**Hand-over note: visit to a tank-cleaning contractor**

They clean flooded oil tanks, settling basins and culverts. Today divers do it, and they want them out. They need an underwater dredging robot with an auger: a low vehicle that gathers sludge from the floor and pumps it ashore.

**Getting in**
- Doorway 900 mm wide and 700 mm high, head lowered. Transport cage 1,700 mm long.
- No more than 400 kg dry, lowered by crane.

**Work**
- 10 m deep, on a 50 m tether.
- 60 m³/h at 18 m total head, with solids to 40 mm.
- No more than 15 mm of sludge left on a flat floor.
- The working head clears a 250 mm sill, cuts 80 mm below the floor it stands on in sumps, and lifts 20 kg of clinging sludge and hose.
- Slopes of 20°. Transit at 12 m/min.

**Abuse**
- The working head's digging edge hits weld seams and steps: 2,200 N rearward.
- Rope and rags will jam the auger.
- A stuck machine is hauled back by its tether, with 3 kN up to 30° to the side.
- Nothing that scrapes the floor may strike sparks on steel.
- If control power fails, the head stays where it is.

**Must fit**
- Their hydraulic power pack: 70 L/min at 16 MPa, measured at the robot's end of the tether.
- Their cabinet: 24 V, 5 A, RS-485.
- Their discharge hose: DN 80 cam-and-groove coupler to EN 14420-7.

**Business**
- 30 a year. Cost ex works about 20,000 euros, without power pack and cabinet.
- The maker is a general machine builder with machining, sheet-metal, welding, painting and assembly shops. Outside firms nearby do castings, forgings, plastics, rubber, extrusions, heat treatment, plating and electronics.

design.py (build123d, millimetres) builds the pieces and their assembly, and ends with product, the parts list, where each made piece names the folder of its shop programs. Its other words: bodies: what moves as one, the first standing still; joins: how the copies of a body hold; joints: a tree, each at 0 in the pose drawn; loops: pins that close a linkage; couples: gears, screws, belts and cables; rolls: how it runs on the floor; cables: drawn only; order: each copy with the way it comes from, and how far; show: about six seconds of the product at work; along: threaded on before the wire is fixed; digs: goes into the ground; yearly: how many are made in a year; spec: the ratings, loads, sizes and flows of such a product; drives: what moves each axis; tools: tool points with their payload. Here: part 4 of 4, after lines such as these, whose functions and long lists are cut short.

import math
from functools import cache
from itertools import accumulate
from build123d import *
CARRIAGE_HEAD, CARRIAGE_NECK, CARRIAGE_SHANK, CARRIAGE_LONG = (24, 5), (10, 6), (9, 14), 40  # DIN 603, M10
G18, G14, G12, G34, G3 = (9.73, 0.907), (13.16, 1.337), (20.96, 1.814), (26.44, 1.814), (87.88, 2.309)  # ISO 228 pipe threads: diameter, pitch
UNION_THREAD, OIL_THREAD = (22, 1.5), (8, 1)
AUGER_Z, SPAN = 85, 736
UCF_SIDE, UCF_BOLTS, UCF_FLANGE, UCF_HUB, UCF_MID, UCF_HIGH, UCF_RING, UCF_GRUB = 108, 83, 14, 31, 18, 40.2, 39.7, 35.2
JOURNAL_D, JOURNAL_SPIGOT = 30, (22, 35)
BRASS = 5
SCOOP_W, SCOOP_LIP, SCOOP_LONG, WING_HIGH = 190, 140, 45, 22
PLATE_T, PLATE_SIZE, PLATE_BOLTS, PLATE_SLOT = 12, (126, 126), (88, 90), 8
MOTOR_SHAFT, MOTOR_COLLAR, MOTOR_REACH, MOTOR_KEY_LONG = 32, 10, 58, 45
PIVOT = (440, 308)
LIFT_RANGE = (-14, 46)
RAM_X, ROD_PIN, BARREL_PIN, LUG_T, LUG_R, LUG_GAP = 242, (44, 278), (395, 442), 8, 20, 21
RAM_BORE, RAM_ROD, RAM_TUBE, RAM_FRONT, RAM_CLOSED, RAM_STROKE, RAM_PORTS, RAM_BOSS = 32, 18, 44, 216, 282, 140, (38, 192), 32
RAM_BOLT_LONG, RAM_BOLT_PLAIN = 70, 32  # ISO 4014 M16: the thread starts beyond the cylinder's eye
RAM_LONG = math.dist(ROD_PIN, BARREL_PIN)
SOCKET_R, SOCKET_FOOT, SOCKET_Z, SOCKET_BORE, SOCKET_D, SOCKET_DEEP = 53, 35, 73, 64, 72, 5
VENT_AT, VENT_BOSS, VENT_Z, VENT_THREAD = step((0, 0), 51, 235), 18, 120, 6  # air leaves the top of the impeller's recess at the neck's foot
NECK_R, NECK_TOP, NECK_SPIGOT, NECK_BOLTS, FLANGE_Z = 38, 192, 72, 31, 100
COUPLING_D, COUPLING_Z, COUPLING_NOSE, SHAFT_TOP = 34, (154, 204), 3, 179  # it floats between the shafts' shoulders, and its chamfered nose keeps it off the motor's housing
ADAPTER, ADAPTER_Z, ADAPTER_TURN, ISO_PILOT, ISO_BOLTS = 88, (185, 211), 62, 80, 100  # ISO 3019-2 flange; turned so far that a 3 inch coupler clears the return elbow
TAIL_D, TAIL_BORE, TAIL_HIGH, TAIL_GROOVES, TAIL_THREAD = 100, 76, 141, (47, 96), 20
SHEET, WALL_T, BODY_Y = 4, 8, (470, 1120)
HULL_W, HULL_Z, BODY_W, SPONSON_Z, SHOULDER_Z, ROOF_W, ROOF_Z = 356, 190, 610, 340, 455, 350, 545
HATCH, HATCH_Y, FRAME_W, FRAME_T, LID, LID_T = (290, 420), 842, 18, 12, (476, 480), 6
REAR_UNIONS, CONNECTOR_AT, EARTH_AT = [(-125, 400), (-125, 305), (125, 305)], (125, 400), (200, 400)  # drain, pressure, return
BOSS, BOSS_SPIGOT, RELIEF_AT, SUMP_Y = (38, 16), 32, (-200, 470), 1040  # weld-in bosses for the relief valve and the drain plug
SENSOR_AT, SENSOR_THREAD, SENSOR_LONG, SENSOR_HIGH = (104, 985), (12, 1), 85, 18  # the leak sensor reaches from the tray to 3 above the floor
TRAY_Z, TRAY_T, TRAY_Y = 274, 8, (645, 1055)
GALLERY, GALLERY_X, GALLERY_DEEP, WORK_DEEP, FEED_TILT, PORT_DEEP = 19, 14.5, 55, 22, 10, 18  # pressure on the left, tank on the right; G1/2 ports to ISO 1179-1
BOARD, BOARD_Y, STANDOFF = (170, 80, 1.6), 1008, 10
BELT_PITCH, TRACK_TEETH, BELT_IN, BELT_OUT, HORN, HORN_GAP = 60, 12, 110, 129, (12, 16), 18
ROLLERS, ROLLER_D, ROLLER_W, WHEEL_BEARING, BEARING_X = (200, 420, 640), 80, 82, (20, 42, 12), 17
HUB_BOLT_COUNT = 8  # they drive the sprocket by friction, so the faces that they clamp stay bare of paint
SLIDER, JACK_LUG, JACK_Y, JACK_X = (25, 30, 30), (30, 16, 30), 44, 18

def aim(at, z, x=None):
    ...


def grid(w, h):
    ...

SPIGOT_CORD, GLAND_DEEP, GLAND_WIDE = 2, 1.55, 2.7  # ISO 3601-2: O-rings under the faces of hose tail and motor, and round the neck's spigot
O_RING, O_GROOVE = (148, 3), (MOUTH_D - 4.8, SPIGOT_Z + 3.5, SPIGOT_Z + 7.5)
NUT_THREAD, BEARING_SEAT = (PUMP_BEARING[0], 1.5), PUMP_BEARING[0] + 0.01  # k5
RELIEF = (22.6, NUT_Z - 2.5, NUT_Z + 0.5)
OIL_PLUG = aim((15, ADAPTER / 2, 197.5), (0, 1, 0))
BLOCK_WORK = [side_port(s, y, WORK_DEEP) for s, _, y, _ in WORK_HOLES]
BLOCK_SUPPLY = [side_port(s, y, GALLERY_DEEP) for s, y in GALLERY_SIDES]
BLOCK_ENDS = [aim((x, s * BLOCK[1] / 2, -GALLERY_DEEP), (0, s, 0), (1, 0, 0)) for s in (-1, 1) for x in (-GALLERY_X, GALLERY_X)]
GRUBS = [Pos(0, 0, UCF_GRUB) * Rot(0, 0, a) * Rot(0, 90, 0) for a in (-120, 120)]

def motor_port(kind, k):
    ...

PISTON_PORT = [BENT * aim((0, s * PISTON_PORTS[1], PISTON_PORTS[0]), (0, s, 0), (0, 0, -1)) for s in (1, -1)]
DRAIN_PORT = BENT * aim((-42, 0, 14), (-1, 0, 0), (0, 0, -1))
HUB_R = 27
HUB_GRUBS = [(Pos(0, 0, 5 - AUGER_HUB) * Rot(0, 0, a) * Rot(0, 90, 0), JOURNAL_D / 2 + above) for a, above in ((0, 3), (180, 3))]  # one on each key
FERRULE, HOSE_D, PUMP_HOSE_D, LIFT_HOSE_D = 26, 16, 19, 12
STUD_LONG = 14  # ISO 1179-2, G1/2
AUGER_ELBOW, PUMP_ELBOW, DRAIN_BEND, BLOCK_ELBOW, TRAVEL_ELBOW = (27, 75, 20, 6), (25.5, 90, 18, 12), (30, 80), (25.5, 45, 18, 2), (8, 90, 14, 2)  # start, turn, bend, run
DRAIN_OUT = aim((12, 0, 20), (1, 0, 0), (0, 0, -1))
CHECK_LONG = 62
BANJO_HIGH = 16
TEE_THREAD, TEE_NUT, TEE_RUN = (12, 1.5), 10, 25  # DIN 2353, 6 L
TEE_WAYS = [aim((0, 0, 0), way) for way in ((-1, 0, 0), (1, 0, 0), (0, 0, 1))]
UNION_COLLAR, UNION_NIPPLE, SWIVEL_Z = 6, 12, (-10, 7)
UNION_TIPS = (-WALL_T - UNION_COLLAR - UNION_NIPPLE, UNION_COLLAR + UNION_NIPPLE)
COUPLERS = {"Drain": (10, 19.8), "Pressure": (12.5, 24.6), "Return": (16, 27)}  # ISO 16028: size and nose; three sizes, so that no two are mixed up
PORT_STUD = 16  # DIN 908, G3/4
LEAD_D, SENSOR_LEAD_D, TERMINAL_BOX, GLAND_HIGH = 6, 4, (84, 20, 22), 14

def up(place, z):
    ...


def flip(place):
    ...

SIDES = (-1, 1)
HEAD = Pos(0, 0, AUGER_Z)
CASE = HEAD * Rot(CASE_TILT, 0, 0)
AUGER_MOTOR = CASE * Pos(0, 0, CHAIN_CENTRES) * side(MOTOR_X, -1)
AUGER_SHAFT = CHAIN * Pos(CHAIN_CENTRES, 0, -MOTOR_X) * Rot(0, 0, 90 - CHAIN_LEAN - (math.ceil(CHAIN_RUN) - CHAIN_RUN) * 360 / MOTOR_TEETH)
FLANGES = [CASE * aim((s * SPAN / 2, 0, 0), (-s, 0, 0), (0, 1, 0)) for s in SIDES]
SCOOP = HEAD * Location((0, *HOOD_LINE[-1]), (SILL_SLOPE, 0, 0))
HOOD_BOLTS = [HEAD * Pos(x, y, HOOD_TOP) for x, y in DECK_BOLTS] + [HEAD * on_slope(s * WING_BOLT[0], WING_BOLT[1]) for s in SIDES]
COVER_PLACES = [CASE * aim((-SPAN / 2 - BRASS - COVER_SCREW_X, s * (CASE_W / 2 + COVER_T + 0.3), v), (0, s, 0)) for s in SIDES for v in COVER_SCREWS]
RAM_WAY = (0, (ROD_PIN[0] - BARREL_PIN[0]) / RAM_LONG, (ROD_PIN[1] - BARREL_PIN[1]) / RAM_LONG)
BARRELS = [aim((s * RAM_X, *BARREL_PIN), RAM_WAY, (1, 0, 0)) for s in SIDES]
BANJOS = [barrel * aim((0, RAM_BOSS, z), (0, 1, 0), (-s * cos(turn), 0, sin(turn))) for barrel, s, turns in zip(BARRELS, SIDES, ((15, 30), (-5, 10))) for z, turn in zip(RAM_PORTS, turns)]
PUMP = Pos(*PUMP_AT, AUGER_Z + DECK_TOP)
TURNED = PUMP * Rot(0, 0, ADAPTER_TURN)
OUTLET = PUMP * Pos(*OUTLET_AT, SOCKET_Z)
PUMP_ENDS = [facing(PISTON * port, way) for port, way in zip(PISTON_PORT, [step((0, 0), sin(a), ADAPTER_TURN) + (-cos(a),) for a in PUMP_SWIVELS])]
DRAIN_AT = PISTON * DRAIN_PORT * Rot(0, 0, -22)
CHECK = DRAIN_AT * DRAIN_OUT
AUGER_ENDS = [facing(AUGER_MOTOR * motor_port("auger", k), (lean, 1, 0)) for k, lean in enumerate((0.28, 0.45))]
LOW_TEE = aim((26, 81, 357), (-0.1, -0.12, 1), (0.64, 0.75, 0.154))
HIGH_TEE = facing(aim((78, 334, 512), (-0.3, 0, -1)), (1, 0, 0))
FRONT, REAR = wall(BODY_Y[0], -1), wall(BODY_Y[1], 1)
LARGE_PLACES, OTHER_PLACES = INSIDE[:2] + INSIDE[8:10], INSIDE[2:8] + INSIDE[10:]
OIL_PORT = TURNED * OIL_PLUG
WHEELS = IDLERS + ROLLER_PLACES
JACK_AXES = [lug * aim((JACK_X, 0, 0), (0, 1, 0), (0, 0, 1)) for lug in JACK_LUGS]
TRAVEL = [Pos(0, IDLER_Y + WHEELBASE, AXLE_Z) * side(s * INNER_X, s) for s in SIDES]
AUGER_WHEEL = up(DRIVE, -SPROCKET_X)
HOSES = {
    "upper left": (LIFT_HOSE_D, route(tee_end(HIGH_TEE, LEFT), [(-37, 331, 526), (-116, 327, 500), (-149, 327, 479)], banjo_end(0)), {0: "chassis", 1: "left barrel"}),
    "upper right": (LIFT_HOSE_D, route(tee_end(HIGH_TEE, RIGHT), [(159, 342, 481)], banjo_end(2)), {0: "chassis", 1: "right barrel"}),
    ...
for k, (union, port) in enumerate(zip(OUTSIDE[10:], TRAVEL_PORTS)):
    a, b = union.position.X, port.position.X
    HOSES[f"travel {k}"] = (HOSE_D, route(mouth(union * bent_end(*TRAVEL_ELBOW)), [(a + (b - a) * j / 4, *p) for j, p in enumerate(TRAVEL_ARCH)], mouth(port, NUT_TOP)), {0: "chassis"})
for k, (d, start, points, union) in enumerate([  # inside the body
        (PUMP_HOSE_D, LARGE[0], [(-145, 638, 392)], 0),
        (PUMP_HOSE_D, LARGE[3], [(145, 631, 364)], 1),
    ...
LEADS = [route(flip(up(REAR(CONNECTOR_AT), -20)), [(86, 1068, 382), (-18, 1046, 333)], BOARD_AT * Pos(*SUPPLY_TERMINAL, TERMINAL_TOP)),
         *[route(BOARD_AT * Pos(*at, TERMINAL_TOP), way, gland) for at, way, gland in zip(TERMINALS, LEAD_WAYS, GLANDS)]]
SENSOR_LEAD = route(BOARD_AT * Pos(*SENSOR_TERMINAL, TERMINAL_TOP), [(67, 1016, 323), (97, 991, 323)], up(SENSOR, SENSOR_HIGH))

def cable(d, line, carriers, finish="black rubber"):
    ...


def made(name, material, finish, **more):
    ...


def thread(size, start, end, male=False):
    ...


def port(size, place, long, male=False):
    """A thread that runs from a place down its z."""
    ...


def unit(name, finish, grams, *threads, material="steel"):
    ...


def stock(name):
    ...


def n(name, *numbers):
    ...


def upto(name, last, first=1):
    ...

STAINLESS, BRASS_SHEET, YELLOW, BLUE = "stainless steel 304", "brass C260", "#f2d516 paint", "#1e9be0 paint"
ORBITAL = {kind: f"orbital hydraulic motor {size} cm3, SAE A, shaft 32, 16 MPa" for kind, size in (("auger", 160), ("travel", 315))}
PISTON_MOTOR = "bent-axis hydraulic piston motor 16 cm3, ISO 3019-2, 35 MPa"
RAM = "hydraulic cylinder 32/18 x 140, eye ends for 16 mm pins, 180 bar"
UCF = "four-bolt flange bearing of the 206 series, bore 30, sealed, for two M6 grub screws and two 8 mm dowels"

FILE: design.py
VALVE, LIFT_VALVE = (f"proportional 4/3 solenoid valve ISO 4401-03, {centre}, {flow} L/min at 1 MPa, 24 V 19 W, 31.5 MPa" for centre, flow in (("closed centre", 8), ("A and B open to tank at rest", 1)))
PUMP_VALVE = "proportional 4/2 solenoid valve ISO 4401-05, A open to tank at rest and P to A when energised, 60 L/min at 1 MPa, 24 V 38 W, 31.5 MPa"
MECHANICAL_SEAL = "mechanical seal 25 mm, silicon carbide, FKM"
ANGULAR = "angular-contact ball bearing 7205, 25 x 52 x 15"
SEALED_BEARING = "deep-groove ball bearing 6004-2RS, 20 x 42 x 12, sealed and greased"
CASSETTE = "cassette seal 20 x 47 x 10 for mud, three NBR lips on its own ground sleeve of 55 HRC, behind a labyrinth, 0.1 MPa"
STUB, ORIGIN = port(G12, Pos(), STUD_LONG, True), Pos()
SWIVEL = port(UNION_THREAD, ORIGIN, -SWIVEL_Z[0])
PIECES = {}
for piece in ("Hull, Shell, Front wall, Rear wall, Nose, Nose cheek, Pivot lug, Barrel lug, Hoist lug, Tether lug, Tether stay, Weight bracket, Hatch frame, Crossbeam, Inner plate, Outer plate, Frame top, Slider, Idler hub, Idler disc, Roller, Axle, "
              "End washer, Pivot pin, Arm eye, Arm, Arm brace, Outrigger, Deck, Suction side, Suction back, Rod lug, Stay lug, Motor plate, Inlet strainer, Lifting ring").split(", "):
    PIECES |= made(piece, STAINLESS, "stainless steel")
for piece in "Hood, End plate, Case wall, Case rim, Case back, Case flange, Case cover, Scoop, Scoop wing, Scoop heel, Scoop skid, Auger tube, Left flight, Right flight".split(", "):
    PIECES |= made(piece, BRASS_SHEET, "brass")
PIECES |= {
    **made("Tray", STAINLESS, "stainless steel", threads=[port(SENSOR_THREAD, Pos(*SENSOR_AT, TRAY_T), TRAY_T)]),
    **made("Hatch flange", STAINLESS, "#9c8b7c steel"), **made("Lid", STAINLESS, "#9c8b7c steel"),
    **made("Lid gasket", "rubber NBR", "black rubber"), **made("Case gasket", "foam", "black rubber"),  # closed-cell nitrile foam
    **made("Manifold", "aluminium 6061-T6", "aluminium", threads=[port(G12, p, PORT_DEEP) for p in BLOCK_WORK + BLOCK_SUPPLY + BLOCK_ENDS]),
    **made("Jack lug", STAINLESS, "stainless steel", threads=[thread(10, (JACK_X, -JACK_LUG[1] / 2, 0), (JACK_X, JACK_LUG[1] / 2, 0))]),
    **made("Rubbing strip", "brass C360", "brass"), **made("Seal carrier", "brass C360", "brass"), **made("Auger shaft", "stainless steel 420", "stainless steel"), **made("End journal", "stainless steel 420", "stainless steel"),  # bar that is sold hardened and tempered, yield 600 MPa
    **made("Valve board", "FR4", "green"), **made("Cover post", "brass C360", "brass"), **made("Counterweight", "mild steel S235", "black paint"),
    **made("Track sprocket", "wear steel 450 HB", "black paint"), **made("Track hub", "alloy steel 42CrMo4", "black paint"),  # the hub's keyway carries the travel motor's whole torque
    **made("Impeller", "stainless steel 420", "stainless steel"), **made("Wear plate", "wear steel 450 HB", "black paint"),
    **made("Pivot bush", "phosphor bronze", "bronze"),
    **made("Volute", "cast iron", YELLOW), **made("Bearing housing", "cast iron", YELLOW, threads=[port(G18, Pos(*VENT_AT, VENT_Z), VENT_THREAD + 3)]), **made("Motor adapter", "mild steel S235", YELLOW, threads=[port(OIL_THREAD, OIL_PLUG, 10)]),
    **made("Hose tail", STAINLESS, "stainless steel", threads=[port(G3, Pos(0, 0, TAIL_HIGH + TAIL_THREAD), TAIL_THREAD - 4, True)]),
    **made("Pump shaft", STAINLESS, "stainless steel", threads=[port(NUT_THREAD, Pos(0, 0, COUPLING_Z[0]), COUPLING_Z[0] - RELIEF[2], True)]),
    **made("Coupling", "alloy steel 42CrMo4", "blackened steel"), **made("Bearing sleeve", "mild steel S235", "blackened steel"),
    "Countersunk screw": stock("ISO10642 M6x16"), "End screw": stock("ISO10642 M8x20"), "Manifold screw": stock("ISO4762 M8x80"), "Journal screw": stock("ISO4762 M10x90"), "Board screw": stock("ISO7045 M3x6"),
    "Jack screw": stock("ISO4017 M10x70"), "Jam nut": stock("ISO4032 M10"), "Idler bolt": stock("ISO4017 M10x50"), "Track bolt": stock("ISO4017 M10x25"),
    "Travel motor screw": stock("ISO4762 M12x45 A4-80"), "Auger motor screw": stock("ISO4762 M12x30"), "Washer M12": stock("ISO7089 M12"), "Stay bolt": stock("ISO4017 M12x25"), "Cover screw": stock("ISO7380 M5x10"),
    "Hood bolt": stock("ISO4017 M8x25"), "Earth stud": stock("ISO4017 M8x25"), "Grub screw": stock("ISO4026 M6x6"), "Bearing bolt": stock("ISO4017 M10x35"), "Washer M10": stock("ISO7089 M10"),
    "Heel bolt": stock("ISO4017 M8x25"), "Heel nut": stock("ISO7040 M8"), "Deck screw": stock("ISO7380 M6x16"), "Tail screw": stock("ISO4762 M6x60"), "Bearing dowel": stock("ISO2338 8x16"),
    "Cover bolt": stock("ISO4017 M8x20"), "Weight bolt": stock("ISO4017 M12x30"),
    "Plate screw": unit("carriage bolt M10 x 40, DIN 603, A4-70", "stainless steel", 31, thread(10, (0, 0, -CARRIAGE_SHANK[1]), (0, 0, -CARRIAGE_LONG), True), material=STAINLESS),
    "Valve screw": {"bought": "ISO4762 M5x70"}, "Pump valve screw": {"bought": "ISO4762 M6x40"},
    "Base screw": stock("ISO4762 M8x20"), "Housing screw": stock("ISO4762 M8x20"), "Adapter screw": stock("ISO4762 M6x16"), "Pump motor screw": stock("ISO4762 M8x25"),
    **{f"Lock nut M{d}": stock(f"ISO7040 M{d}") for d in (8, 10, 12, 16)},  # M12 in A4-80, as the travel motors' screws
    "Cylinder bolt": unit("hexagon bolt ISO 4014 M16 x 70, plain shank, A4-80", "stainless steel", 145, thread(16, (0, 0, -RAM_BOLT_PLAIN), (0, 0, -RAM_BOLT_LONG), True), material=STAINLESS),
    "Standoff": unit("male-female hexagon standoff M3 x 10 + 6, brass", "brass", 2, port(3, ORIGIN, 6, True), port(3, Pos(0, 0, STANDOFF), 6), material="brass"),
    "Motor key": unit("parallel key DIN6885 A 10 x 8 x 45", "bright steel", 27), "Auger key": unit("parallel key DIN6885 AB 8 x 7 x 36", "bright steel", 15), "Pump key": unit("parallel key DIN6885 A 6 x 6 x 18", "bright steel", 5),
    "Wheel bearing inner": unit(SEALED_BEARING, "bright steel", 24), "Wheel bearing outer": unit(SEALED_BEARING, "bright steel", 45),
    "Wheel seal": unit(CASSETTE, "black rubber", 24, material="rubber NBR"), "Seal sleeve": unit(CASSETTE, "stainless steel", 24, material="stainless steel 420"),
    "Circlip": unit("shaft circlip DIN 471 20 x 1.2, groove 19 x 1.3", "blackened spring steel", 1.3, material="spring steel") | {"flexible": True},
    "Pump bearing inner": unit(ANGULAR, "bright steel", 45), "Pump bearing outer": unit(ANGULAR, "bright steel", 85),
    "Bearing nut": unit("lock nut KM5, M25 x 1.5", "steel", 25, port(NUT_THREAD, Pos(0, 0, 7), 7)), "Tab washer": unit("tab washer MB5, DIN 5406", "steel", 6),
    "Flange bearing": unit(UCF, "#4b5d66 paint", 960, material="cast iron"),
    "Flange bearing ring": unit(UCF, "bright steel", 140, *[port(6, up(g, UCF_RING / 2), (UCF_RING - JOURNAL_D) / 2) for g in GRUBS]),
    "Lip seal": unit("rotary shaft seal 30 x 47 x 7, nbr", "black rubber", 16, material="rubber"),
    **{name: unit(f"O-ring {bore} x {cord}, NBR 70", "black rubber", grams, material="rubber NBR")
       for name, bore, cord, grams in (("O-ring", *O_RING, 4), ("Tail ring", SOCKET_D, SPIGOT_CORD, 1), ("Neck ring", NECK_SPIGOT, SPIGOT_CORD, 1), ("Pilot ring", ISO_PILOT, SPIGOT_CORD, 1))},
    "Sealing ring M8": unit("flat sealing ring DIN 7603 8 x 12 x 1, copper, for M8", "copper", 0.6, material="copper"),
    "Oil plug": unit("screw plug DIN908 M8x1, stainless steel, hexagon socket 4", "stainless steel", 5, port(OIL_THREAD, ORIGIN, 8, True), material=STAINLESS),
    "Air valve": unit("ball air-release valve G1/8 for submersible pumps, bore 5, open until water flows, stainless steel", "#555a60 steel", 12, port(G18, ORIGIN, VENT_THREAD, True), material=STAINLESS),
    "Port boss": unit("weld-in threaded boss G3/4, 38 x 20", "stainless steel", 80, port(G34, Pos(0, 0, BOSS[1]), BOSS[1] + SHEET), material=STAINLESS),
    "Port ring": unit("flat sealing ring DIN 7603 27 x 32 x 2, copper, for G 3/4", "copper", 4, material="copper"),
    "Drain plug": unit("screw plug DIN908 G3/4, stainless steel, hexagon socket 12", "stainless steel", 85, port(G34, ORIGIN, PORT_STUD, True), material=STAINLESS),
    "Relief valve": unit("relief valve G3/4 for submerged housings, opens outward at 20 kPa, bore 19, NBR seat, with a knob for venting", "stainless steel", 240, port(G34, ORIGIN, PORT_STUD, True), material="stainless steel 316"),
    "Leak sensor": unit("optical level switch for oil and water, M12 x 1, probe 85, potted three-core lead, 5 V 15 mA", "stainless steel", 55, port(SENSOR_THREAD, ORIGIN, TRAY_T + 2, True), material=STAINLESS),
    "Seal cup": unit(MECHANICAL_SEAL, "black rubber", 5, material="rubber FKM"),
    "Seal seat": unit(MECHANICAL_SEAL, "dark grey", 25, material="silicon carbide"), "Seal head": unit(MECHANICAL_SEAL, "stainless steel", 60, material=STAINLESS),
    "Track belt": unit("rubber track belt 150 x 60 x 40, antistatic, with steel cores", "#3a3a3a rubber", 12800, material="rubber"),
    "Chain": unit("roller chain 10B-2, duplex, 42 pitches", "steel", 1230),

    "Auger sprocket": unit("sprocket 10B-2, 17 teeth, C45, bore 30, two keyways 8, for two M6 grub screws", "steel", 870, *[port(6, up(g, HUB_R), HUB_R - tip - 0.5) for g, tip in HUB_GRUBS]), "Motor sprocket": unit("sprocket 10B-2, 15 teeth, C45, bore 32, keyway 10", "steel", 830),
    **{f"{kind.title()} motor": unit(name, BLUE, grams, *[port(G12, motor_port(kind, k), 16) for k in range(2)], material="cast iron") for (kind, name), grams in zip(ORBITAL.items(), (7400, 8400))},
    **{f"{kind.title()} motor shaft": unit(name, "steel", 850, port(8, Pos(0, 0, MOTOR_REACH - 0.5), 20)) for kind, name in ORBITAL.items()},
    "Pump motor": unit(PISTON_MOTOR, "#6d7f8c paint", 5100, *[port(G12, p, 16) for p in PISTON_PORT], port(G14, DRAIN_PORT, 12), material="cast iron"), "Pump motor shaft": unit(PISTON_MOTOR, "steel", 300),
    "Cylinder barrel": unit(RAM, BLUE, 1500, *[port(G14, aim((0, RAM_BOSS, z), (0, 1, 0)), 12) for z in RAM_PORTS]), "Cylinder rod": unit(RAM, "chrome", 500), "Rod eye": unit(RAM, BLUE, 220),
    "Motor valve": unit(VALVE, "black paint", 2000, material="cast iron"), "Lift valve": unit(LIFT_VALVE, "black paint", 2000, material="cast iron"), "Pump valve": unit(PUMP_VALVE, "black paint", 4400, material="cast iron"),
    **{name: unit(f"sandwich {kind}, ISO 4401-03", "zinc steel", grams) for name, kind, grams in (
        ("Cross-port relief", "cross-port relief valve, set to 15 MPa", 1200), ("Holding valve", "double counterbalance valve, in A and in B, each with free return, set to 15 MPa", 1400), ("Compensator", "pressure compensator in P with load shuttle, 1 MPa", 1100))},
    "Gallery plug": unit("screw plug G1/2 with captive seal, hexagon socket 10, 40 MPa", "zinc steel", 50, STUB),
    "Hose end": unit("hydraulic hose end DN10 with G1/2 port adapter, 28 MPa", "zinc steel", 120, STUB),
    "Auger hose end": unit("hydraulic hose elbow DN10 with G1/2 port adapter, 28 MPa", "zinc steel", 140, STUB),
    **{name: unit(f"hydraulic hose elbow DN12, {elbow[1]} degrees, with G1/2 port adapter, 25 MPa", "zinc steel", 160, STUB) for name, elbow in (("Pump hose end", PUMP_ELBOW), ("Large hose end", BLOCK_ELBOW))},
    "Drain elbow": unit("male elbow G1/4, brass", "brass", 55, port(G14, ORIGIN, 10, True), port(G14, up(DRAIN_OUT, 10), 10, True), material="brass"),
    "Check valve": unit("in-line check valve G1/4, 0.5 bar, stainless steel", "#555a60 steel", 160, port(G14, Pos(0, 0, 12), 12), port(G14, Pos(0, 0, CHECK_LONG), 12), material=STAINLESS),
    "Drain hose end": unit("hydraulic hose elbow DN10 with G1/4 port adapter", "zinc steel", 110, port(G14, ORIGIN, 9, True)),
    "Banjo": unit("hydraulic banjo hose end DN6, G1/4", "zinc steel", 60), "Banjo bolt": unit("banjo bolt G1/4 with sealing rings", "#6a6a6a steel", 45, thread(G14, (0, 0, -BANJO_HIGH), (0, 0, -BANJO_HIGH - 10), True)),
    "Hose tee": unit("hydraulic equal tee DIN 2353, 6 L", "zinc steel", 60, *[port(TEE_THREAD, up(way, TEE_NUT + 9), 9, True) for way in TEE_WAYS]),
    "Lift hose end": unit("hydraulic hose end DN6, swivel nut M12 x 1.5", "zinc steel", 25, port(TEE_THREAD, Pos(0, 0, TEE_NUT + 10), 10)),
    "Lift hose": unit("hydraulic hose DN6, SAE 100R17, 21 MPa", "black rubber", 60, material="rubber NBR"),
    "Wall union": unit("weld-in bulkhead union DIN 2353, 15 L, M22 x 1.5 at both ends, 25 MPa", "stainless steel", 105, *[port(UNION_THREAD, Pos(0, 0, z), UNION_NIPPLE, True) for z in (UNION_TIPS[0] + UNION_NIPPLE, UNION_TIPS[1])], material=STAINLESS),
    **{name: unit(f"hydraulic hose {kind}, swivel nut M22 x 1.5, 25 MPa", "stainless steel", grams, SWIVEL, material=STAINLESS)
       for name, kind, grams in (("Large swivel end", "end DN12", 75), ("Swivel end", "end DN10", 70), ("Small swivel end", "end DN6", 60), ("Swivel elbow", "elbow DN10", 90))},
    **{f"{name} coupler": unit(f"flat-face quick coupler nipple ISO 16028, size {size}, female M22 x 1.5, 25 MPa", "stainless steel", 280, SWIVEL, material="stainless steel 316") for name, (size, _) in COUPLERS.items()},
    "Union nut": unit("bulkhead lock nut M22 x 1.5", "stainless steel", 25, port(UNION_THREAD, Pos(0, 0, 8), 8), material=STAINLESS),
    "Grommet": unit("open grommet for a 36 mm hole in 4 mm sheet", "black rubber", 5, material="rubber NBR"),
    "Blanking plug": unit("blanking plug M22 x 1.5", "stainless steel", 65, port(UNION_THREAD, ORIGIN, 14, True), material=STAINLESS),
    "Connector": unit("wet-mate bulkhead connector with a face seal and a potted tail, 4 poles, keyed, M22 x 1.5, 24 V 10 A", "brass", 140, port(UNION_THREAD, ORIGIN, 20, True), material="brass"),
    "Camlock adapter": unit("cam-and-groove adapter type A, EN 14420-7 DN 80, G3, bore 76", "stainless steel", 1050, port(G3, Pos(0, 0, TAIL_THREAD + 2), TAIL_THREAD + 2), material="stainless steel 316"),
    **{f"{name} guard": unit(f"spiral hose guard for {d} mm hose", "#6f6f6f plastic" if "auger" in name else "#2b2d31 plastic", 20, material="HDPE") | {"flexible": True}
       for d, names in ((LIFT_HOSE_D, ("Upper cross", "Lower cross", "Right cross", "Lift")), (HOSE_D, ("Drain", "Front auger", "Rear auger")), (PUMP_HOSE_D, ("Feed", "Upper feed", "Return"))) for name in names},
}

HANDS = ("left", "right")
WHEEL_NAMES = [f"{hand} idler" for hand in HANDS] + [f"{hand} roller {k + 1}" for hand in HANDS for k in range(len(ROLLERS))]
WHEEL_RIMS = n("Idler hub", 1, 2) + upto("Roller", 6)
SPROCKET_BOLTS = {hand: upto("Track bolt", 12 + (k + 1) * HUB_BOLT_COUNT, 13 + k * HUB_BOLT_COUNT) for k, hand in enumerate(HANDS)}  # the first twelve hold the rollers
BODIES = {
    "chassis": n("Hull"),
    "head": [*[f"{name}-1" for name in ("Arm brace, Deck, Suction back, Hood, End plate, Case wall, Case rim, Case back, Case flange, Case gasket, Case cover, Seal carrier, Lip seal, Scoop, Scoop heel, Chain, Motor plate, Auger motor, Volute, Hose tail, Tail ring, Inlet strainer, "
                                        "Camlock adapter, Wear plate, Bearing housing, O-ring, Neck ring, Pilot ring, Oil plug, Seal cup, Seal seat, Bearing sleeve, Motor adapter, Pump motor, Drain elbow, Check valve, Drain hose end, Lower cross guard, Feed guard, Return guard, Lift guard, "
                                        "Drain guard, Front auger guard, Rear auger guard, Air valve").split(", ")],
             *[c for name in "Arm eye, Arm, Outrigger, Suction side, Stay lug, Stay bolt, Scoop wing, Scoop skid, Flange bearing, Bearing dowel, Washer M12, Auger motor screw, Auger hose end, Pump bearing outer, Lifting ring, Pump hose end, Cover post, Cover bolt".split(", ") for c in upto(name, 2)],
             *[c for name in "Pivot bush, Rod lug, Rubbing strip, Cover screw, Plate screw, Heel bolt, Heel nut, Tail screw, Base screw, Adapter screw, Pump motor screw".split(", ") for c in upto(name, 4)],
             *upto("Hood bolt", 8), *upto("Lock nut M8", 8), *upto("Bearing bolt", 8), *upto("Washer M10", 8), *upto("Sealing ring M8", 3), *upto("Deck screw", 3), *upto("Lock nut M10", 12), *upto("Housing screw", 6), *upto("Countersunk screw", 18, 15),
             *n("Lock nut M12", 5, 6), *n("Cylinder bolt", 3, 4), *n("Lock nut M16", 3, 4), "Hose tee-2", *upto("Lift hose end", 6, 4), "Jack lug-5", "Jack screw-5", "Jam nut-5"],
    "auger": ["Auger tube-1", "Auger shaft-1", "End journal-1", "Journal screw-1", *upto("Auger key", 2), "Auger sprocket-1", *upto("Left flight", 2), *upto("Right flight", 2), *upto("Flange bearing ring", 2), *upto("Grub screw", 6)],
    "auger motor": ["Auger motor shaft-1", "Motor key-3", "Motor sprocket-1", "End washer-5", "End screw-5"],
    "impeller": ["Pump shaft-1", "Impeller-1", "Seal head-1", "Tab washer-1", "Bearing nut-1", "Coupling-1", "Pump motor shaft-1", "End washer-6", "End screw-6", *upto("Pump bearing inner", 2), *upto("Pump key", 3)],
}
for k, hand in enumerate(HANDS, 1):
    BODIES[f"{hand} sprocket"] = [*[f"{name}-{k}" for name in ("Travel motor shaft", "Motor key", "Track hub", "Track sprocket")], f"End washer-{k + 2}", f"End screw-{k + 2}", *SPROCKET_BOLTS[hand]]
    BODIES[f"{hand} barrel"] = [f"Cylinder barrel-{k}", *n("Banjo", 2 * k - 1, 2 * k), *n("Banjo bolt", 2 * k - 1, 2 * k)]
    BODIES[f"{hand} rod"] = [f"Cylinder rod-{k}", f"Rod eye-{k}"]
for k, (name, rim) in enumerate(zip(WHEEL_NAMES, WHEEL_RIMS), 1):
    BODIES[name] = [rim, *n("Wheel bearing outer", 2 * k - 1, 2 * k), *n("Wheel seal", 2 * k - 1, 2 * k), *(n("Idler disc", 2 * k - 1, 2 * k) if k < 3 else [])]


def joined(how, base, *others):
    return [[other, base, how] for other in others]


GUARD_ENDS = {"Upper cross": "Lift hose end-1", "Lower cross": "Lift hose end-4", "Feed": "Pump hose end-1", "Upper feed": "Large swivel end-5", "Return": "Pump hose end-2", "Lift": "Lift hose end-6",
              "Right cross": "Lift hose end-2", "Drain": "Drain hose end-1", "Front auger": "Auger hose end-1", "Rear auger": "Auger hose end-2"}
# Screws in tapped holes go in with thread-locker, and the auger motor, its plate and the bolts and dowels in the chain case on flange sealant.
# The chain case is packed full of grease. Each wheel is packed for life on the bench, before its seals are pressed in.
# For welding, each track frame is bolted up on its axles, and the two arms are held on one bar through their eyes.
JOINS = [
    *joined("weld", "Hull-1", "Shell-1", "Front wall-1", "Rear wall-1", "Tray-1", *upto("Crossbeam", 2)),
    *joined("weld", "Shell-1", "Front wall-1", "Rear wall-1", "Hatch frame-1", *upto("Hoist lug", 4)), ["Hatch flange-1", "Hatch frame-1", "weld"], *joined("weld", "Rear wall-1", "Tether lug-1", "Earth stud-1"),
    *[j for base in ("Tether lug-1", "Rear wall-1") for j in joined("weld", base, *upto("Tether stay", 2))], *joined("weld", "Front wall-1", *upto("Wall union", 7)), *joined("weld", "Rear wall-1", *upto("Wall union", 14, 8)),
    ["Port boss-1", "Hull-1", "weld"], *joined("weld", "Rear wall-1", "Port boss-2", *upto("Weight bracket", 2)),
    *joined("weld", "Front wall-1", *upto("Nose cheek", 2), *upto("Pivot lug", 4), *upto("Barrel lug", 4)), *joined("weld", "Nose-1", *upto("Nose cheek", 2)),
    *[j for k in (1, 2) for j in joined("weld", f"Inner plate-{k}", *upto("Crossbeam", 2), f"Frame top-{k}", f"Jack lug-{k + 1}") + joined("weld", f"Outer plate-{k}", f"Frame top-{k}", f"Jack lug-{3 * k - 2}")],
    *[j for k in (1, 2) for j in joined("weld", f"Idler hub-{k}", *n("Idler disc", 2 * k - 1, 2 * k))],
    *[j for k, rim in enumerate(WHEEL_RIMS, 1) for j in joined("press", rim, *n("Wheel bearing outer", 2 * k - 1, 2 * k), *n("Wheel seal", 2 * k - 1, 2 * k))],
    *[j for k in range(1, len(WHEELS) + 1) for j in joined("snap", f"Axle-{k}", *n("Circlip", 2 * k - 1, 2 * k)) + joined("press", f"Axle-{k}", *n("Seal sleeve", 2 * k - 1, 2 * k))],
    *joined("weld", "Deck-1", *upto("Suction side", 2), "Suction back-1", *upto("Rod lug", 4), *upto("Stay lug", 2)), *joined("weld", "Suction back-1", *upto("Suction side", 2), *upto("Arm", 2)),
    *[j for k in (1, 2) for j in joined("weld", f"Arm-{k}", f"Arm eye-{k}", "Arm brace-1") + joined("press", f"Arm eye-{k}", *n("Pivot bush", 2 * k - 1, 2 * k))],
    *[j for k in (1, 2) for j in joined("weld", f"Outrigger-{k}", f"Suction side-{k}", *n("Rod lug", 2 * k - 1, 2 * k))],
    *joined("weld", "Hood-1", "End plate-1", "Case wall-1", "Scoop-1"), *joined("weld", "Scoop-1", *upto("Scoop wing", 2), "Scoop heel-1", *upto("Scoop skid", 2)), *joined("weld", "Scoop heel-1", *upto("Scoop skid", 2)),
    ["Bearing dowel-1", "Case wall-1", "press"], ["Bearing dowel-2", "Flange bearing-1", "press"], *joined("weld", "Case wall-1", "Case rim-1", "Case back-1"), ["Case back-1", "Case rim-1", "weld"],
    *joined("weld", "Case flange-1", "Case rim-1", "Case back-1"), ["Jack lug-5", "Motor plate-1", "weld"],
    *joined("solder", "Case wall-1", "Seal carrier-1", *upto("Cover post", 2)), ["Lip seal-1", "Seal carrier-1", "press"],
    *joined("solder", "Case cover-1", *n("Rubbing strip", 1, 2)), *joined("solder", "End plate-1", *n("Rubbing strip", 3, 4)),
    *joined("weld", "Auger tube-1", *upto("Left flight", 2), *upto("Right flight", 2)), ["Auger tube-1", "Auger shaft-1", "solder"],
    *joined("weld", "Motor adapter-1", *upto("Lifting ring", 2)),
    ["Case gasket-1", "Case cover-1", "glue"], *joined("crimp", "Lift hose-1", "Lift hose end-3", "Small swivel end-1"),
    *[[f"{guard} guard-1", end, "clamp"] for guard, end in GUARD_ENDS.items()],
    ["Seal cup-1", "Bearing housing-1", "press"], *joined("press", "Pump shaft-1", *upto("Pump bearing inner", 2)),
]
X, Y, Z = Vector(1, 0, 0), Vector(0, 1, 0), Vector(0, 0, 1)


def hinge(name, on, at, axis=X, moves=None, **more):
    return {"name": name, "type": "hinge", "on": on, "moves": moves or name, "at": list(at), "axis": list(axis), **more}


JOINTS = [
    hinge("lift", "chassis", (0, *PIVOT), -X, "head", range=list(LIFT_RANGE)),
    hinge("auger", "head", HEAD.position), hinge("auger motor", "head", AUGER_SHAFT.position), hinge("impeller", "head", PUMP.position, -Z),
    *[hinge(f"{hand} track", "chassis", place.position, moves=f"{hand} sprocket") for hand, place in zip(HANDS, TRAVEL)],
    *[hinge(name, "chassis", place.position) for name, place in zip(WHEEL_NAMES, WHEELS)],
    *[hinge(f"{hand} barrel", "chassis", place.position) for hand, place in zip(HANDS, BARRELS)],
    *[{"name": f"{hand} rod", "type": "slide", "on": f"{hand} barrel", "moves": f"{hand} rod", "at": list(place.position), "axis": list(RAM_WAY), "range": [RAM_CLOSED - RAM_LONG, RAM_CLOSED + RAM_STROKE - RAM_LONG]}
      for hand, place in zip(HANDS, BARRELS)],
]


def put(copies, way=None, travel=60, **more):
    copies = [copies] if isinstance(copies, str) else copies
    if way is None:
        return {"put": copies, **more}
    if isinstance(way, list):
        return {"put": copies, "path": [list(move) for move in way], **more}
    return {"put": copies, "from": list(way.z_axis.direction if isinstance(way, Location) else way), "travel": travel, **more}


def group(name, *steps):
    return {"group": name, "steps": list(steps)}


def both_sides(name, travel, left=(1,), right=(2,), way=1):
    return [put(n(name, *left), -way * X, travel), put(n(name, *right), way * X, travel)]


def by_hatch(copy, place):
    """Draws the copy off the inside of a wall, then out through the open hatch."""
    back = place.z_axis.direction * 30
    return put(copy, [back, Vector(0, HATCH_Y, SHOULDER_Z) - place.position - back, Z * 200])


def wheel_steps(k):
    seats = [s for b, way in ((2 * k - 1, -X), (2 * k, X)) for s in (put([f"Wheel bearing inner-{b}", f"Wheel bearing outer-{b}"], way, 30), put(f"Circlip-{b}", way, 20), put([f"Wheel seal-{b}", f"Seal sleeve-{b}"], way, 20))]
    return group(WHEEL_NAMES[k - 1], put(WHEEL_RIMS[k - 1]), *(both_sides("Idler disc", 30, (2 * k - 1,), (2 * k,)) if k < 3 else []), put(f"Axle-{k}", X, 100), *seats)


def travel_steps(k, out):
    hand = HANDS[k - 1]
    return [group(f"{hand} travel motor", put(f"Travel motor-{k}"), put(f"Travel motor shaft-{k}", out, 130), put(f"Motor key-{k}", TRAVEL[k - 1].x_axis.direction, 20)),
            put(f"@{hand} travel motor", [out * -60, -Z * 120]), put(n("Travel motor screw", 2 * k - 1, 2 * k), -out, 50), put(n("Lock nut M12", 2 * k - 1, 2 * k), out, 30),
            group(f"{hand} sprocket", put(f"Track hub-{k}"), put(f"Track sprocket-{k}", out, 30), put(SPROCKET_BOLTS[hand], out, 40)),
            put(f"@{hand} sprocket", out, 120), put(f"End washer-{k + 2}", out), put(f"End screw-{k + 2}", out), put(f"Track belt-{k}", in_place="wound")]  # the endless belt goes on slack, with the sprocket in it


def cylinder_steps(k, out):
    hand = HANDS[k - 1]
    return [group(f"{hand} cylinder", put([f"Cylinder barrel-{k}", f"Cylinder rod-{k}", f"Rod eye-{k}"])), put(f"@{hand} cylinder", [BANJOS[0].z_axis.direction * 45, Z * 300]),
            put(n("Lock nut M16", k, k + 2), Z, 300), put(n("Cylinder bolt", k, k + 2), [out * (RAM_BOLT_LONG + 2), Y * 20, Z * 150]),
            put(n("Banjo", 2 * k - 1, 2 * k), BANJOS[0], 40), put(n("Banjo bolt", 2 * k - 1, 2 * k), BANJOS[0], 40)]


ORDER = [
    put("Hull-1"), put("Tray-1", Z, 100), put("Front wall-1", -Y), put("Rear wall-1", Y), put("Earth stud-1", -Y, 30), put(upto("Wall union", 7), -Y, 40), put(upto("Wall union", 14, 8), Y, 40), put("Shell-1", Z, 220), put("Hatch frame-1", Z), put("Hatch flange-1", Z),
    *both_sides("Hoist lug", 40, (1, 2), (3, 4)), put("Tether lug-1", Y), *both_sides("Tether stay", 40), put(upto("Weight bracket", 2), Y), put("Port boss-1", -Z, 20), put("Port boss-2", Y, 20),
    put(upto("Pivot lug", 4), -Y), put(upto("Barrel lug", 4), -Y), put(upto("Nose cheek", 2), -Y, 100), put("Nose-1", -Y, 100), put(upto("Crossbeam", 2), -Z),
    *[s for k, out in ((1, -X), (2, X)) for s in (
        group(f"{HANDS[k - 1]} frame", put(f"Inner plate-{k}"), put(f"Jack lug-{k + 1}", -out), put(f"Frame top-{k}", out), put(f"Outer plate-{k}", out), put(f"Jack lug-{3 * k - 2}", out)), put(f"@{HANDS[k - 1]} frame", out, 150))],
    *[s for k in range(3, 9) for s in (wheel_steps(k), put(f"@{WHEEL_NAMES[k - 1]}", -Z, 100))], put(n("Track bolt", *range(1, 13, 2)), -X, 40), put(n("Track bolt", *range(2, 13, 2)), X, 40),
    *[s for k in (1, 2) for s in (wheel_steps(k), put(f"@{WHEEL_NAMES[k - 1]}", -Y, 250))], put(upto("Slider", 4), -Y, 100), *both_sides("Idler bolt", 55, (1, 3), (2, 4)),
    put(upto("Jam nut", 4), Y, 30), put(upto("Jack screw", 4), Y, 75), *travel_steps(1, -X), *travel_steps(2, X), put(upto("Hose end", 12, 9), Z),
    put("Counterweight-1", Y, 120), *both_sides("Weight bolt", 40, (1, 2), (3, 4)), put("Port ring-1", -Z, 10), put("Drain plug-1", -Z, 25), put("Port ring-2", Y, 10), put("Relief valve-1", Y, 25), put("Leak sensor-1", Z, 380),
    put("Connector-1", Y), by_hatch("Union nut-1", flip(REAR(CONNECTOR_AT))), put("Lock nut M8-9", Y, 30),
    *[by_hatch(f"{name}-{k}", p) for name, places in (("Large swivel end", LARGE_PLACES), ("Swivel end", OTHER_PLACES)) for k, p in enumerate(places, 1)],
    put([*upto("Swivel elbow", 4), *[f"{name} coupler-1" for name in COUPLERS]], Y),
    put(["Blanking plug-1", "Grommet-1"], -Y, 20), put("Union nut-2", Y, 20),
    group("head frame", put("Deck-1"), put("Suction back-1", -Z), put(upto("Suction side", 2), -Z, 170), put(upto("Outrigger", 2), Y, 120), put(upto("Rod lug", 4), Z), put(upto("Stay lug", 2), Z), put("Arm-1", Y), put("Arm brace-1", X), put("Arm-2", X),
          put(upto("Arm eye", 2), Y), *both_sides("Pivot bush", 30, (1, 3), (2, 4)), *both_sides("Stay bolt", 28), *both_sides("Lock nut M12", 30, (5,), (6,), -1)),
    group("casing", put("Volute-1"), put("Tail ring-1", Z), put("Hose tail-1", Z), put(upto("Tail screw", 4), -Z, 70), put("Camlock adapter-1", Z), put("Wear plate-1", Z, 100), put(upto("Countersunk screw", 18, 15), Z, 100)),
    group("spindle", put("Pump shaft-1"), *[put([f"Pump bearing inner-{k}", f"Pump bearing outer-{k}"], Z, 80) for k in (1, 2)], put("Tab washer-1", Z), put("Bearing nut-1", Z), put("Pump key-2", X, 20), put("Coupling-1", Z)),
    group("adapter", put("Motor adapter-1"), put("Lifting ring-1", -TURNED.x_axis.direction, 30), put("Lifting ring-2", TURNED.x_axis.direction, 30), put("Sealing ring M8-1", OIL_PORT, 15), put("Oil plug-1", OIL_PORT, 15)),
    group("piston motor", put("Pump motor-1"), put("Pump motor shaft-1", -Z, 80), put("Pump key-3", X, 20)),
    group("cartridge", put("Bearing housing-1"), put("Air valve-1", Z, 12), put("O-ring-1", in_place="opened"), put(["Seal cup-1", "Seal seat-1"], -Z), put("@spindle", Z, 150), put("Seal head-1", -Z), put("Pump key-1", X, 20), put("Impeller-1", -Z), put("End washer-6", -Z), put("End screw-6", -Z), put("Bearing sleeve-1", Z, 70)),
    group("hood", put("Hood-1"), put("End plate-1", X), put(n("Rubbing strip", 3, 4), X, 20), put("Case wall-1", -X), put("Seal carrier-1", -X), put(upto("Cover post", 2), -X), put("Case rim-1", -X), put("Case back-1", -X), put("Case flange-1", -X), put("Scoop-1", -SCOOP.y_axis.direction), put(upto("Scoop wing", 2), -Z),
          put("Scoop heel-1", Y), put(upto("Scoop skid", 2), Y - Z), put("Bearing dowel-1", X, 20), put("Lip seal-1", X, 30)),
    group("auger", put("Auger tube-1"), put("Auger shaft-1", -X, 640), put("Left flight-1", -X, 330), put("Left flight-2", -X, 230), put("Right flight-1", X, 250), put("Right flight-2", X, 150),
          put(["Flange bearing-1", "Flange bearing ring-1"], -X, 100), put("Bearing dowel-2", -X, 20), *[put(f"Grub screw-{k}", FLANGES[0] * g, 20) for k, g in enumerate(GRUBS, 1)]),
    group("auger sprocket", put("Auger sprocket-1"), *[put(f"Grub screw-{k}", AUGER_WHEEL * g, 14) for k, (g, _) in enumerate(HUB_GRUBS, 5)]),
    group("case cover", put("Case cover-1"), put(n("Rubbing strip", 1, 2), -X, 20), put("Case gasket-1", X)),
    group("motor plate", put("Motor plate-1"), put("Jack lug-5", CASE.y_axis.direction, 20)),
    group("auger motor", put("Auger motor-1"), put("Auger motor shaft-1", -X, 130), put("Motor key-3", AUGER_SHAFT.x_axis.direction, 20)),
    group("head", put("@head frame"), put("@casing", Z, 120), put("Inlet strainer-1", [-Z * 10, -Y * 250]), put(upto("Base screw", 4), -Z, 25), put("@cartridge", Z, 280), put(upto("Housing screw", 6), Z), put("Neck ring-1", Z), put("@adapter", Z, 120), put(upto("Adapter screw", 4), Z), put("Pilot ring-1", Z),
          put("@piston motor", Z), *[put(f"Pump motor screw-{k}", [Z * 26, Vector(*way), Z * 150]) for k, way in enumerate([(0, 90), (-90, 0), (0, -90), (32, -20)], 1)],
          *[put(f"Pump hose end-{k}", p, 15) for k, p in enumerate(PUMP_ENDS, 1)],
          put("Drain elbow-1", DRAIN_AT, 30), put("Check valve-1", CHECK, 30), put("Drain hose end-1", CHECK, 30),
          put("@hood", -Y - Z, 200), put(upto("Lock nut M8", 6), -Y, 40), put(upto("Hood bolt", 6), -Z, 40), put(n("Hood bolt", 7, 8), flip(HOOD_BOLTS[-1]), 40), put(n("Lock nut M8", 7, 8), HOOD_BOLTS[-1], 30),
          put(upto("Deck screw", 3), -Z, 30), put(upto("Heel bolt", 4), -Z, 40), *[put(f"Heel nut-{k}", [Z * 40, -Y * 300]) for k in range(1, 5)],
          put("@auger", [X * 49, (-Y - Z * 0.2) * 250]), put(upto("Washer M10", 8, 5), -X, 60), put(upto("Bearing bolt", 4), -X, 60), put(upto("Lock nut M10", 4), X, 30),
          put(["Flange bearing-2", "Flange bearing ring-2"], -Y - Z * 0.2, 200), put(upto("Bearing bolt", 8, 5), X), put(upto("Lock nut M10", 8, 5), -X, 20),
          put("End journal-1", X, 100), put("Journal screw-1", X, 110), *[put(f"Grub screw-{k}", FLANGES[1] * g, 20) for k, g in enumerate(GRUBS, 3)],
          put(upto("Auger key", 2), -X), put("@auger sprocket", -X),
          *[put(f"Plate screw-{k}", [-X * (CARRIAGE_LONG + 0.2), CASE.y_axis.direction * (-u / 6), -X * 60]) for k, (u, _) in enumerate(grid(*PLATE_BOLTS), 1)], put("@motor plate", X, 50),
          put("@auger motor", [X * 60, -Y * 200]), *[put(f"Washer M12-{k}", [X * 5, flip(AUGER_MOTOR).x_axis.direction * (s * 60)]) for k, s in enumerate(SIDES, 1)],
          *[put(f"Auger motor screw-{k}", [X * 31, X * 17 + flip(AUGER_MOTOR).x_axis.direction * (s * 4), CASE.z_axis.direction * 120]) for k, s in enumerate(SIDES, 1)], put("Motor sprocket-1", -X), put("End washer-5", -X), put("End screw-5", -X), put("Chain-1", in_place="wound"),
          put("Jam nut-5", JACK_AXES[4], 20), put("Jack screw-5", JACK_AXES[4], 75),  # the chain is tensioned, and then the plate is clamped
          *[put(f"{name}-{k}", [X * 24, CASE.y_axis.direction * (2 * u)]) for name, first in (("Washer M10", 1), ("Lock nut M10", 9)) for k, (u, _) in enumerate(grid(*PLATE_BOLTS), first)],
          put("@case cover", -X), put(n("Sealing ring M8", 2, 3), -X, 10), put(upto("Cover bolt", 2), -X, 30), put(n("Cover screw", 1, 2), COVER_PLACES[0], 20), put(n("Cover screw", 3, 4), COVER_PLACES[2], 20), *[put(f"Auger hose end-{k}", AUGER_ENDS[0], 30) for k in (2, 1)]),
    put("@head", -Y, 300), *both_sides("Pivot pin", 85), *both_sides("End washer", 20, way=-1), *both_sides("End screw", 22, way=-1),
    put([*n("Large swivel end", 5, 6), *upto("Swivel end", 13, 11), *upto("Small swivel end", 2)], -Y, 150), *cylinder_steps(1, -X), *cylinder_steps(2, X),
    group("valve block", put("Manifold-1"), put(n("Gallery plug", 1, 2), -Y), put(n("Gallery plug", 3, 4), Y), *both_sides("Hose end", 30, range(1, 9, 2), range(2, 9, 2)), *both_sides("Large hose end", 30, (1, 2), (3, 4))),
    put("@valve block", [Z * 20, Y * 30, Z * 330]), put(upto("Manifold screw", 4), Z, 320), put(upto("Standoff", 6), Z, 320), put("Valve board-1", Z, 320), put(upto("Board screw", 6), Z, 320),
    put(["Pump valve-1", "Cross-port relief-1", "Holding valve-1", *upto("Compensator", 2)], Z, 250), put(["Lift valve-1", *upto("Motor valve", 3)], Z, 250), put([*upto("Pump valve screw", 4), *upto("Valve screw", 16)], Z, 250),
    *[group(f"tee {k + 1}", put(f"Hose tee-{k + 1}"), *[put(f"Lift hose end-{3 * k + j}", tee * way, 20) for j, way in enumerate(TEE_WAYS, 1)]) for k, tee in enumerate((HIGH_TEE, LOW_TEE))],
    put("Lift hose-1", in_place="threaded"), put("@tee 1", flip(HIGH_TEE), 120), put("@tee 2", -0.65 * X - 0.76 * Y, 250), put([f"{name} guard-1" for name in GUARD_ENDS], in_place="wound"),
    put("Lid gasket-1", Z), put("Lid-1", Z), put(upto("Countersunk screw", 14), Z),
]
TRAVEL_RATE = 126  # degrees a second: 15 m a minute


def advance(turn):
    return {"left track": turn, "right track": turn, "roll": turn / 360 * TRACK_TEETH * BELT_PITCH}


product = {
    "name": "Underwater dredging robot with auger",
    "yearly": 30,
    "pieces": PIECES,
    "bodies": BODIES,
    "joins": JOINS,
    "joints": JOINTS,
    "loops": [{"between": [f"{hand} rod", "head"], "at": [s * RAM_X, *ROD_PIN], "axis": list(X)} for hand, s in zip(HANDS, SIDES)],
    "couples": [{"follows": "auger motor", "drive": "auger", "between": ["Motor sprocket-1", "Auger sprocket-1"], "belt": "Chain-1"},
                *[{"follows": f"{hand} idler", "drive": f"{hand} track", "between": [f"Idler disc-{2 * k}", f"Track sprocket-{k}"], "belt": f"Track belt-{k}"} for k, hand in enumerate(HANDS, 1)],
                *[{"follows": name, "drive": f"{HANDS[k // 3]} track", "between": [f"Roller-{k + 1}", f"Track sprocket-{k // 3 + 1}"], "belt": f"Track belt-{k // 3 + 1}"} for k, name in enumerate(WHEEL_NAMES[2:])]],
    "rolls": {"along": list(-Y), "wheels": []},
    "drives": [
        *[{"joint": f"{hand} track", "by": [f"Travel motor-{k}", f"Travel motor shaft-{k}"], "rated": 400, "peak": 640, "speed": TRAVEL_RATE} for k, hand in enumerate(HANDS, 1)],
        {"joint": "lift", "by": ["Cylinder barrel-1", "Cylinder rod-1"], "rated": 1000, "peak": 1450, "speed": 12, "brake": True},  # both cylinders in parallel, at their shortest lever; the holding valve is the brake
        {"joint": "auger", "by": ["Auger motor-1", "Auger motor shaft-1"], "rated": 220, "peak": 350, "speed": 480},
        {"joint": "impeller", "by": ["Pump motor-1", "Pump motor shaft-1"], "rated": 32, "peak": 37, "speed": 17400}],
    "tools": [{"on": "Hood-1", "at": [0, 0, AUGER_Z], "payload_kg": 20}],
    "digs": ["Hood-1", "Scoop-1", "End plate-1", "Case wall-1", *upto("Left flight", 2), *upto("Right flight", 2)],
    # Oil: 16 MPa, 70 L/min from the power pack, by the quick couplers (drain, pressure, return) to the manifold's galleries.
    # Valves from the front: pump motor 48 L/min, auger motor 15 behind its cross-port relief, lift cylinders 3 behind the holding valve, which locks both their sides, and left and right track 7 each at full speed and 1.5 while dredging,
    # Rail 24 V, 5 A: from the cabinet, through its stop button, by the connector to the board's fuse. Without it every valve springs to rest: the pump coasts, and the rest hold.
    # Rail 5 V, 45 mA: the board's regulator, for the controller, the RS-485 receiver and the leak sensor, whose lead has a socket and an input of its own. A leak is reported, and the cabinet stops the oil.
    # Should a hose burst inside, the relief valve on the rear wall passes the whole supply at under 0.06 MPa; its knob vents the body before the lid comes off, and the plug in the floor drains it.
    # The pump valve's coil takes 1.6 A, and one of the two on each other valve 0.8 A. Each coil has its low-side switch, and each valve a shunt, by which its current is held, and one lead from its terminal.
    "cables": [*[cable(*hose, "#6f6f6f rubber" if name.startswith(("auger", "travel")) else "black rubber") for name, hose in HOSES.items()], *[cable(LEAD_D, lead, {0: "chassis"}, "black plastic") for lead in LEADS],
               cable(SENSOR_LEAD_D, SENSOR_LEAD, {0: "chassis"}, "black plastic")],
    "order": ORDER,
    "show": [
        {"move": {"lift": 35}, "seconds": 1.2},
        {"move": advance(90), "seconds": 1},
        {"move": {"lift": 0, "auger": 240, "impeller": 1080}, "seconds": 1.3},
        {"move": {"auger": 1080, "impeller": 4320, **advance(270)}, "seconds": 2.5, "steady": True}],
    "spec": {"grams": 315000,
             "volts": 24, "ip": 68,
             "loads": [{"joint": "lift", "newton_metres": 1000}, {"joint": "auger", "newton_metres": 220}, {"joint": "impeller", "newton_metres": 32}, *[{"joint": f"{hand} track", "newton_metres": 400} for hand in HANDS], {"in": "Volute-1", "bar": 2.5},
                       {"on": "Scoop-1", "newtons": 2200, "way": list(Y), "at": [round(v) for v in (SCOOP * Pos(0, -SCOOP_LONG, BRASS / 2)).position]}],
             "flows": [{"of": "water", "bar": 2.5, "in": list(up(PUMP, -20).position), "out": list(up(OUTLET, TAIL_HIGH + 45).position), "bore": 40}]},
}
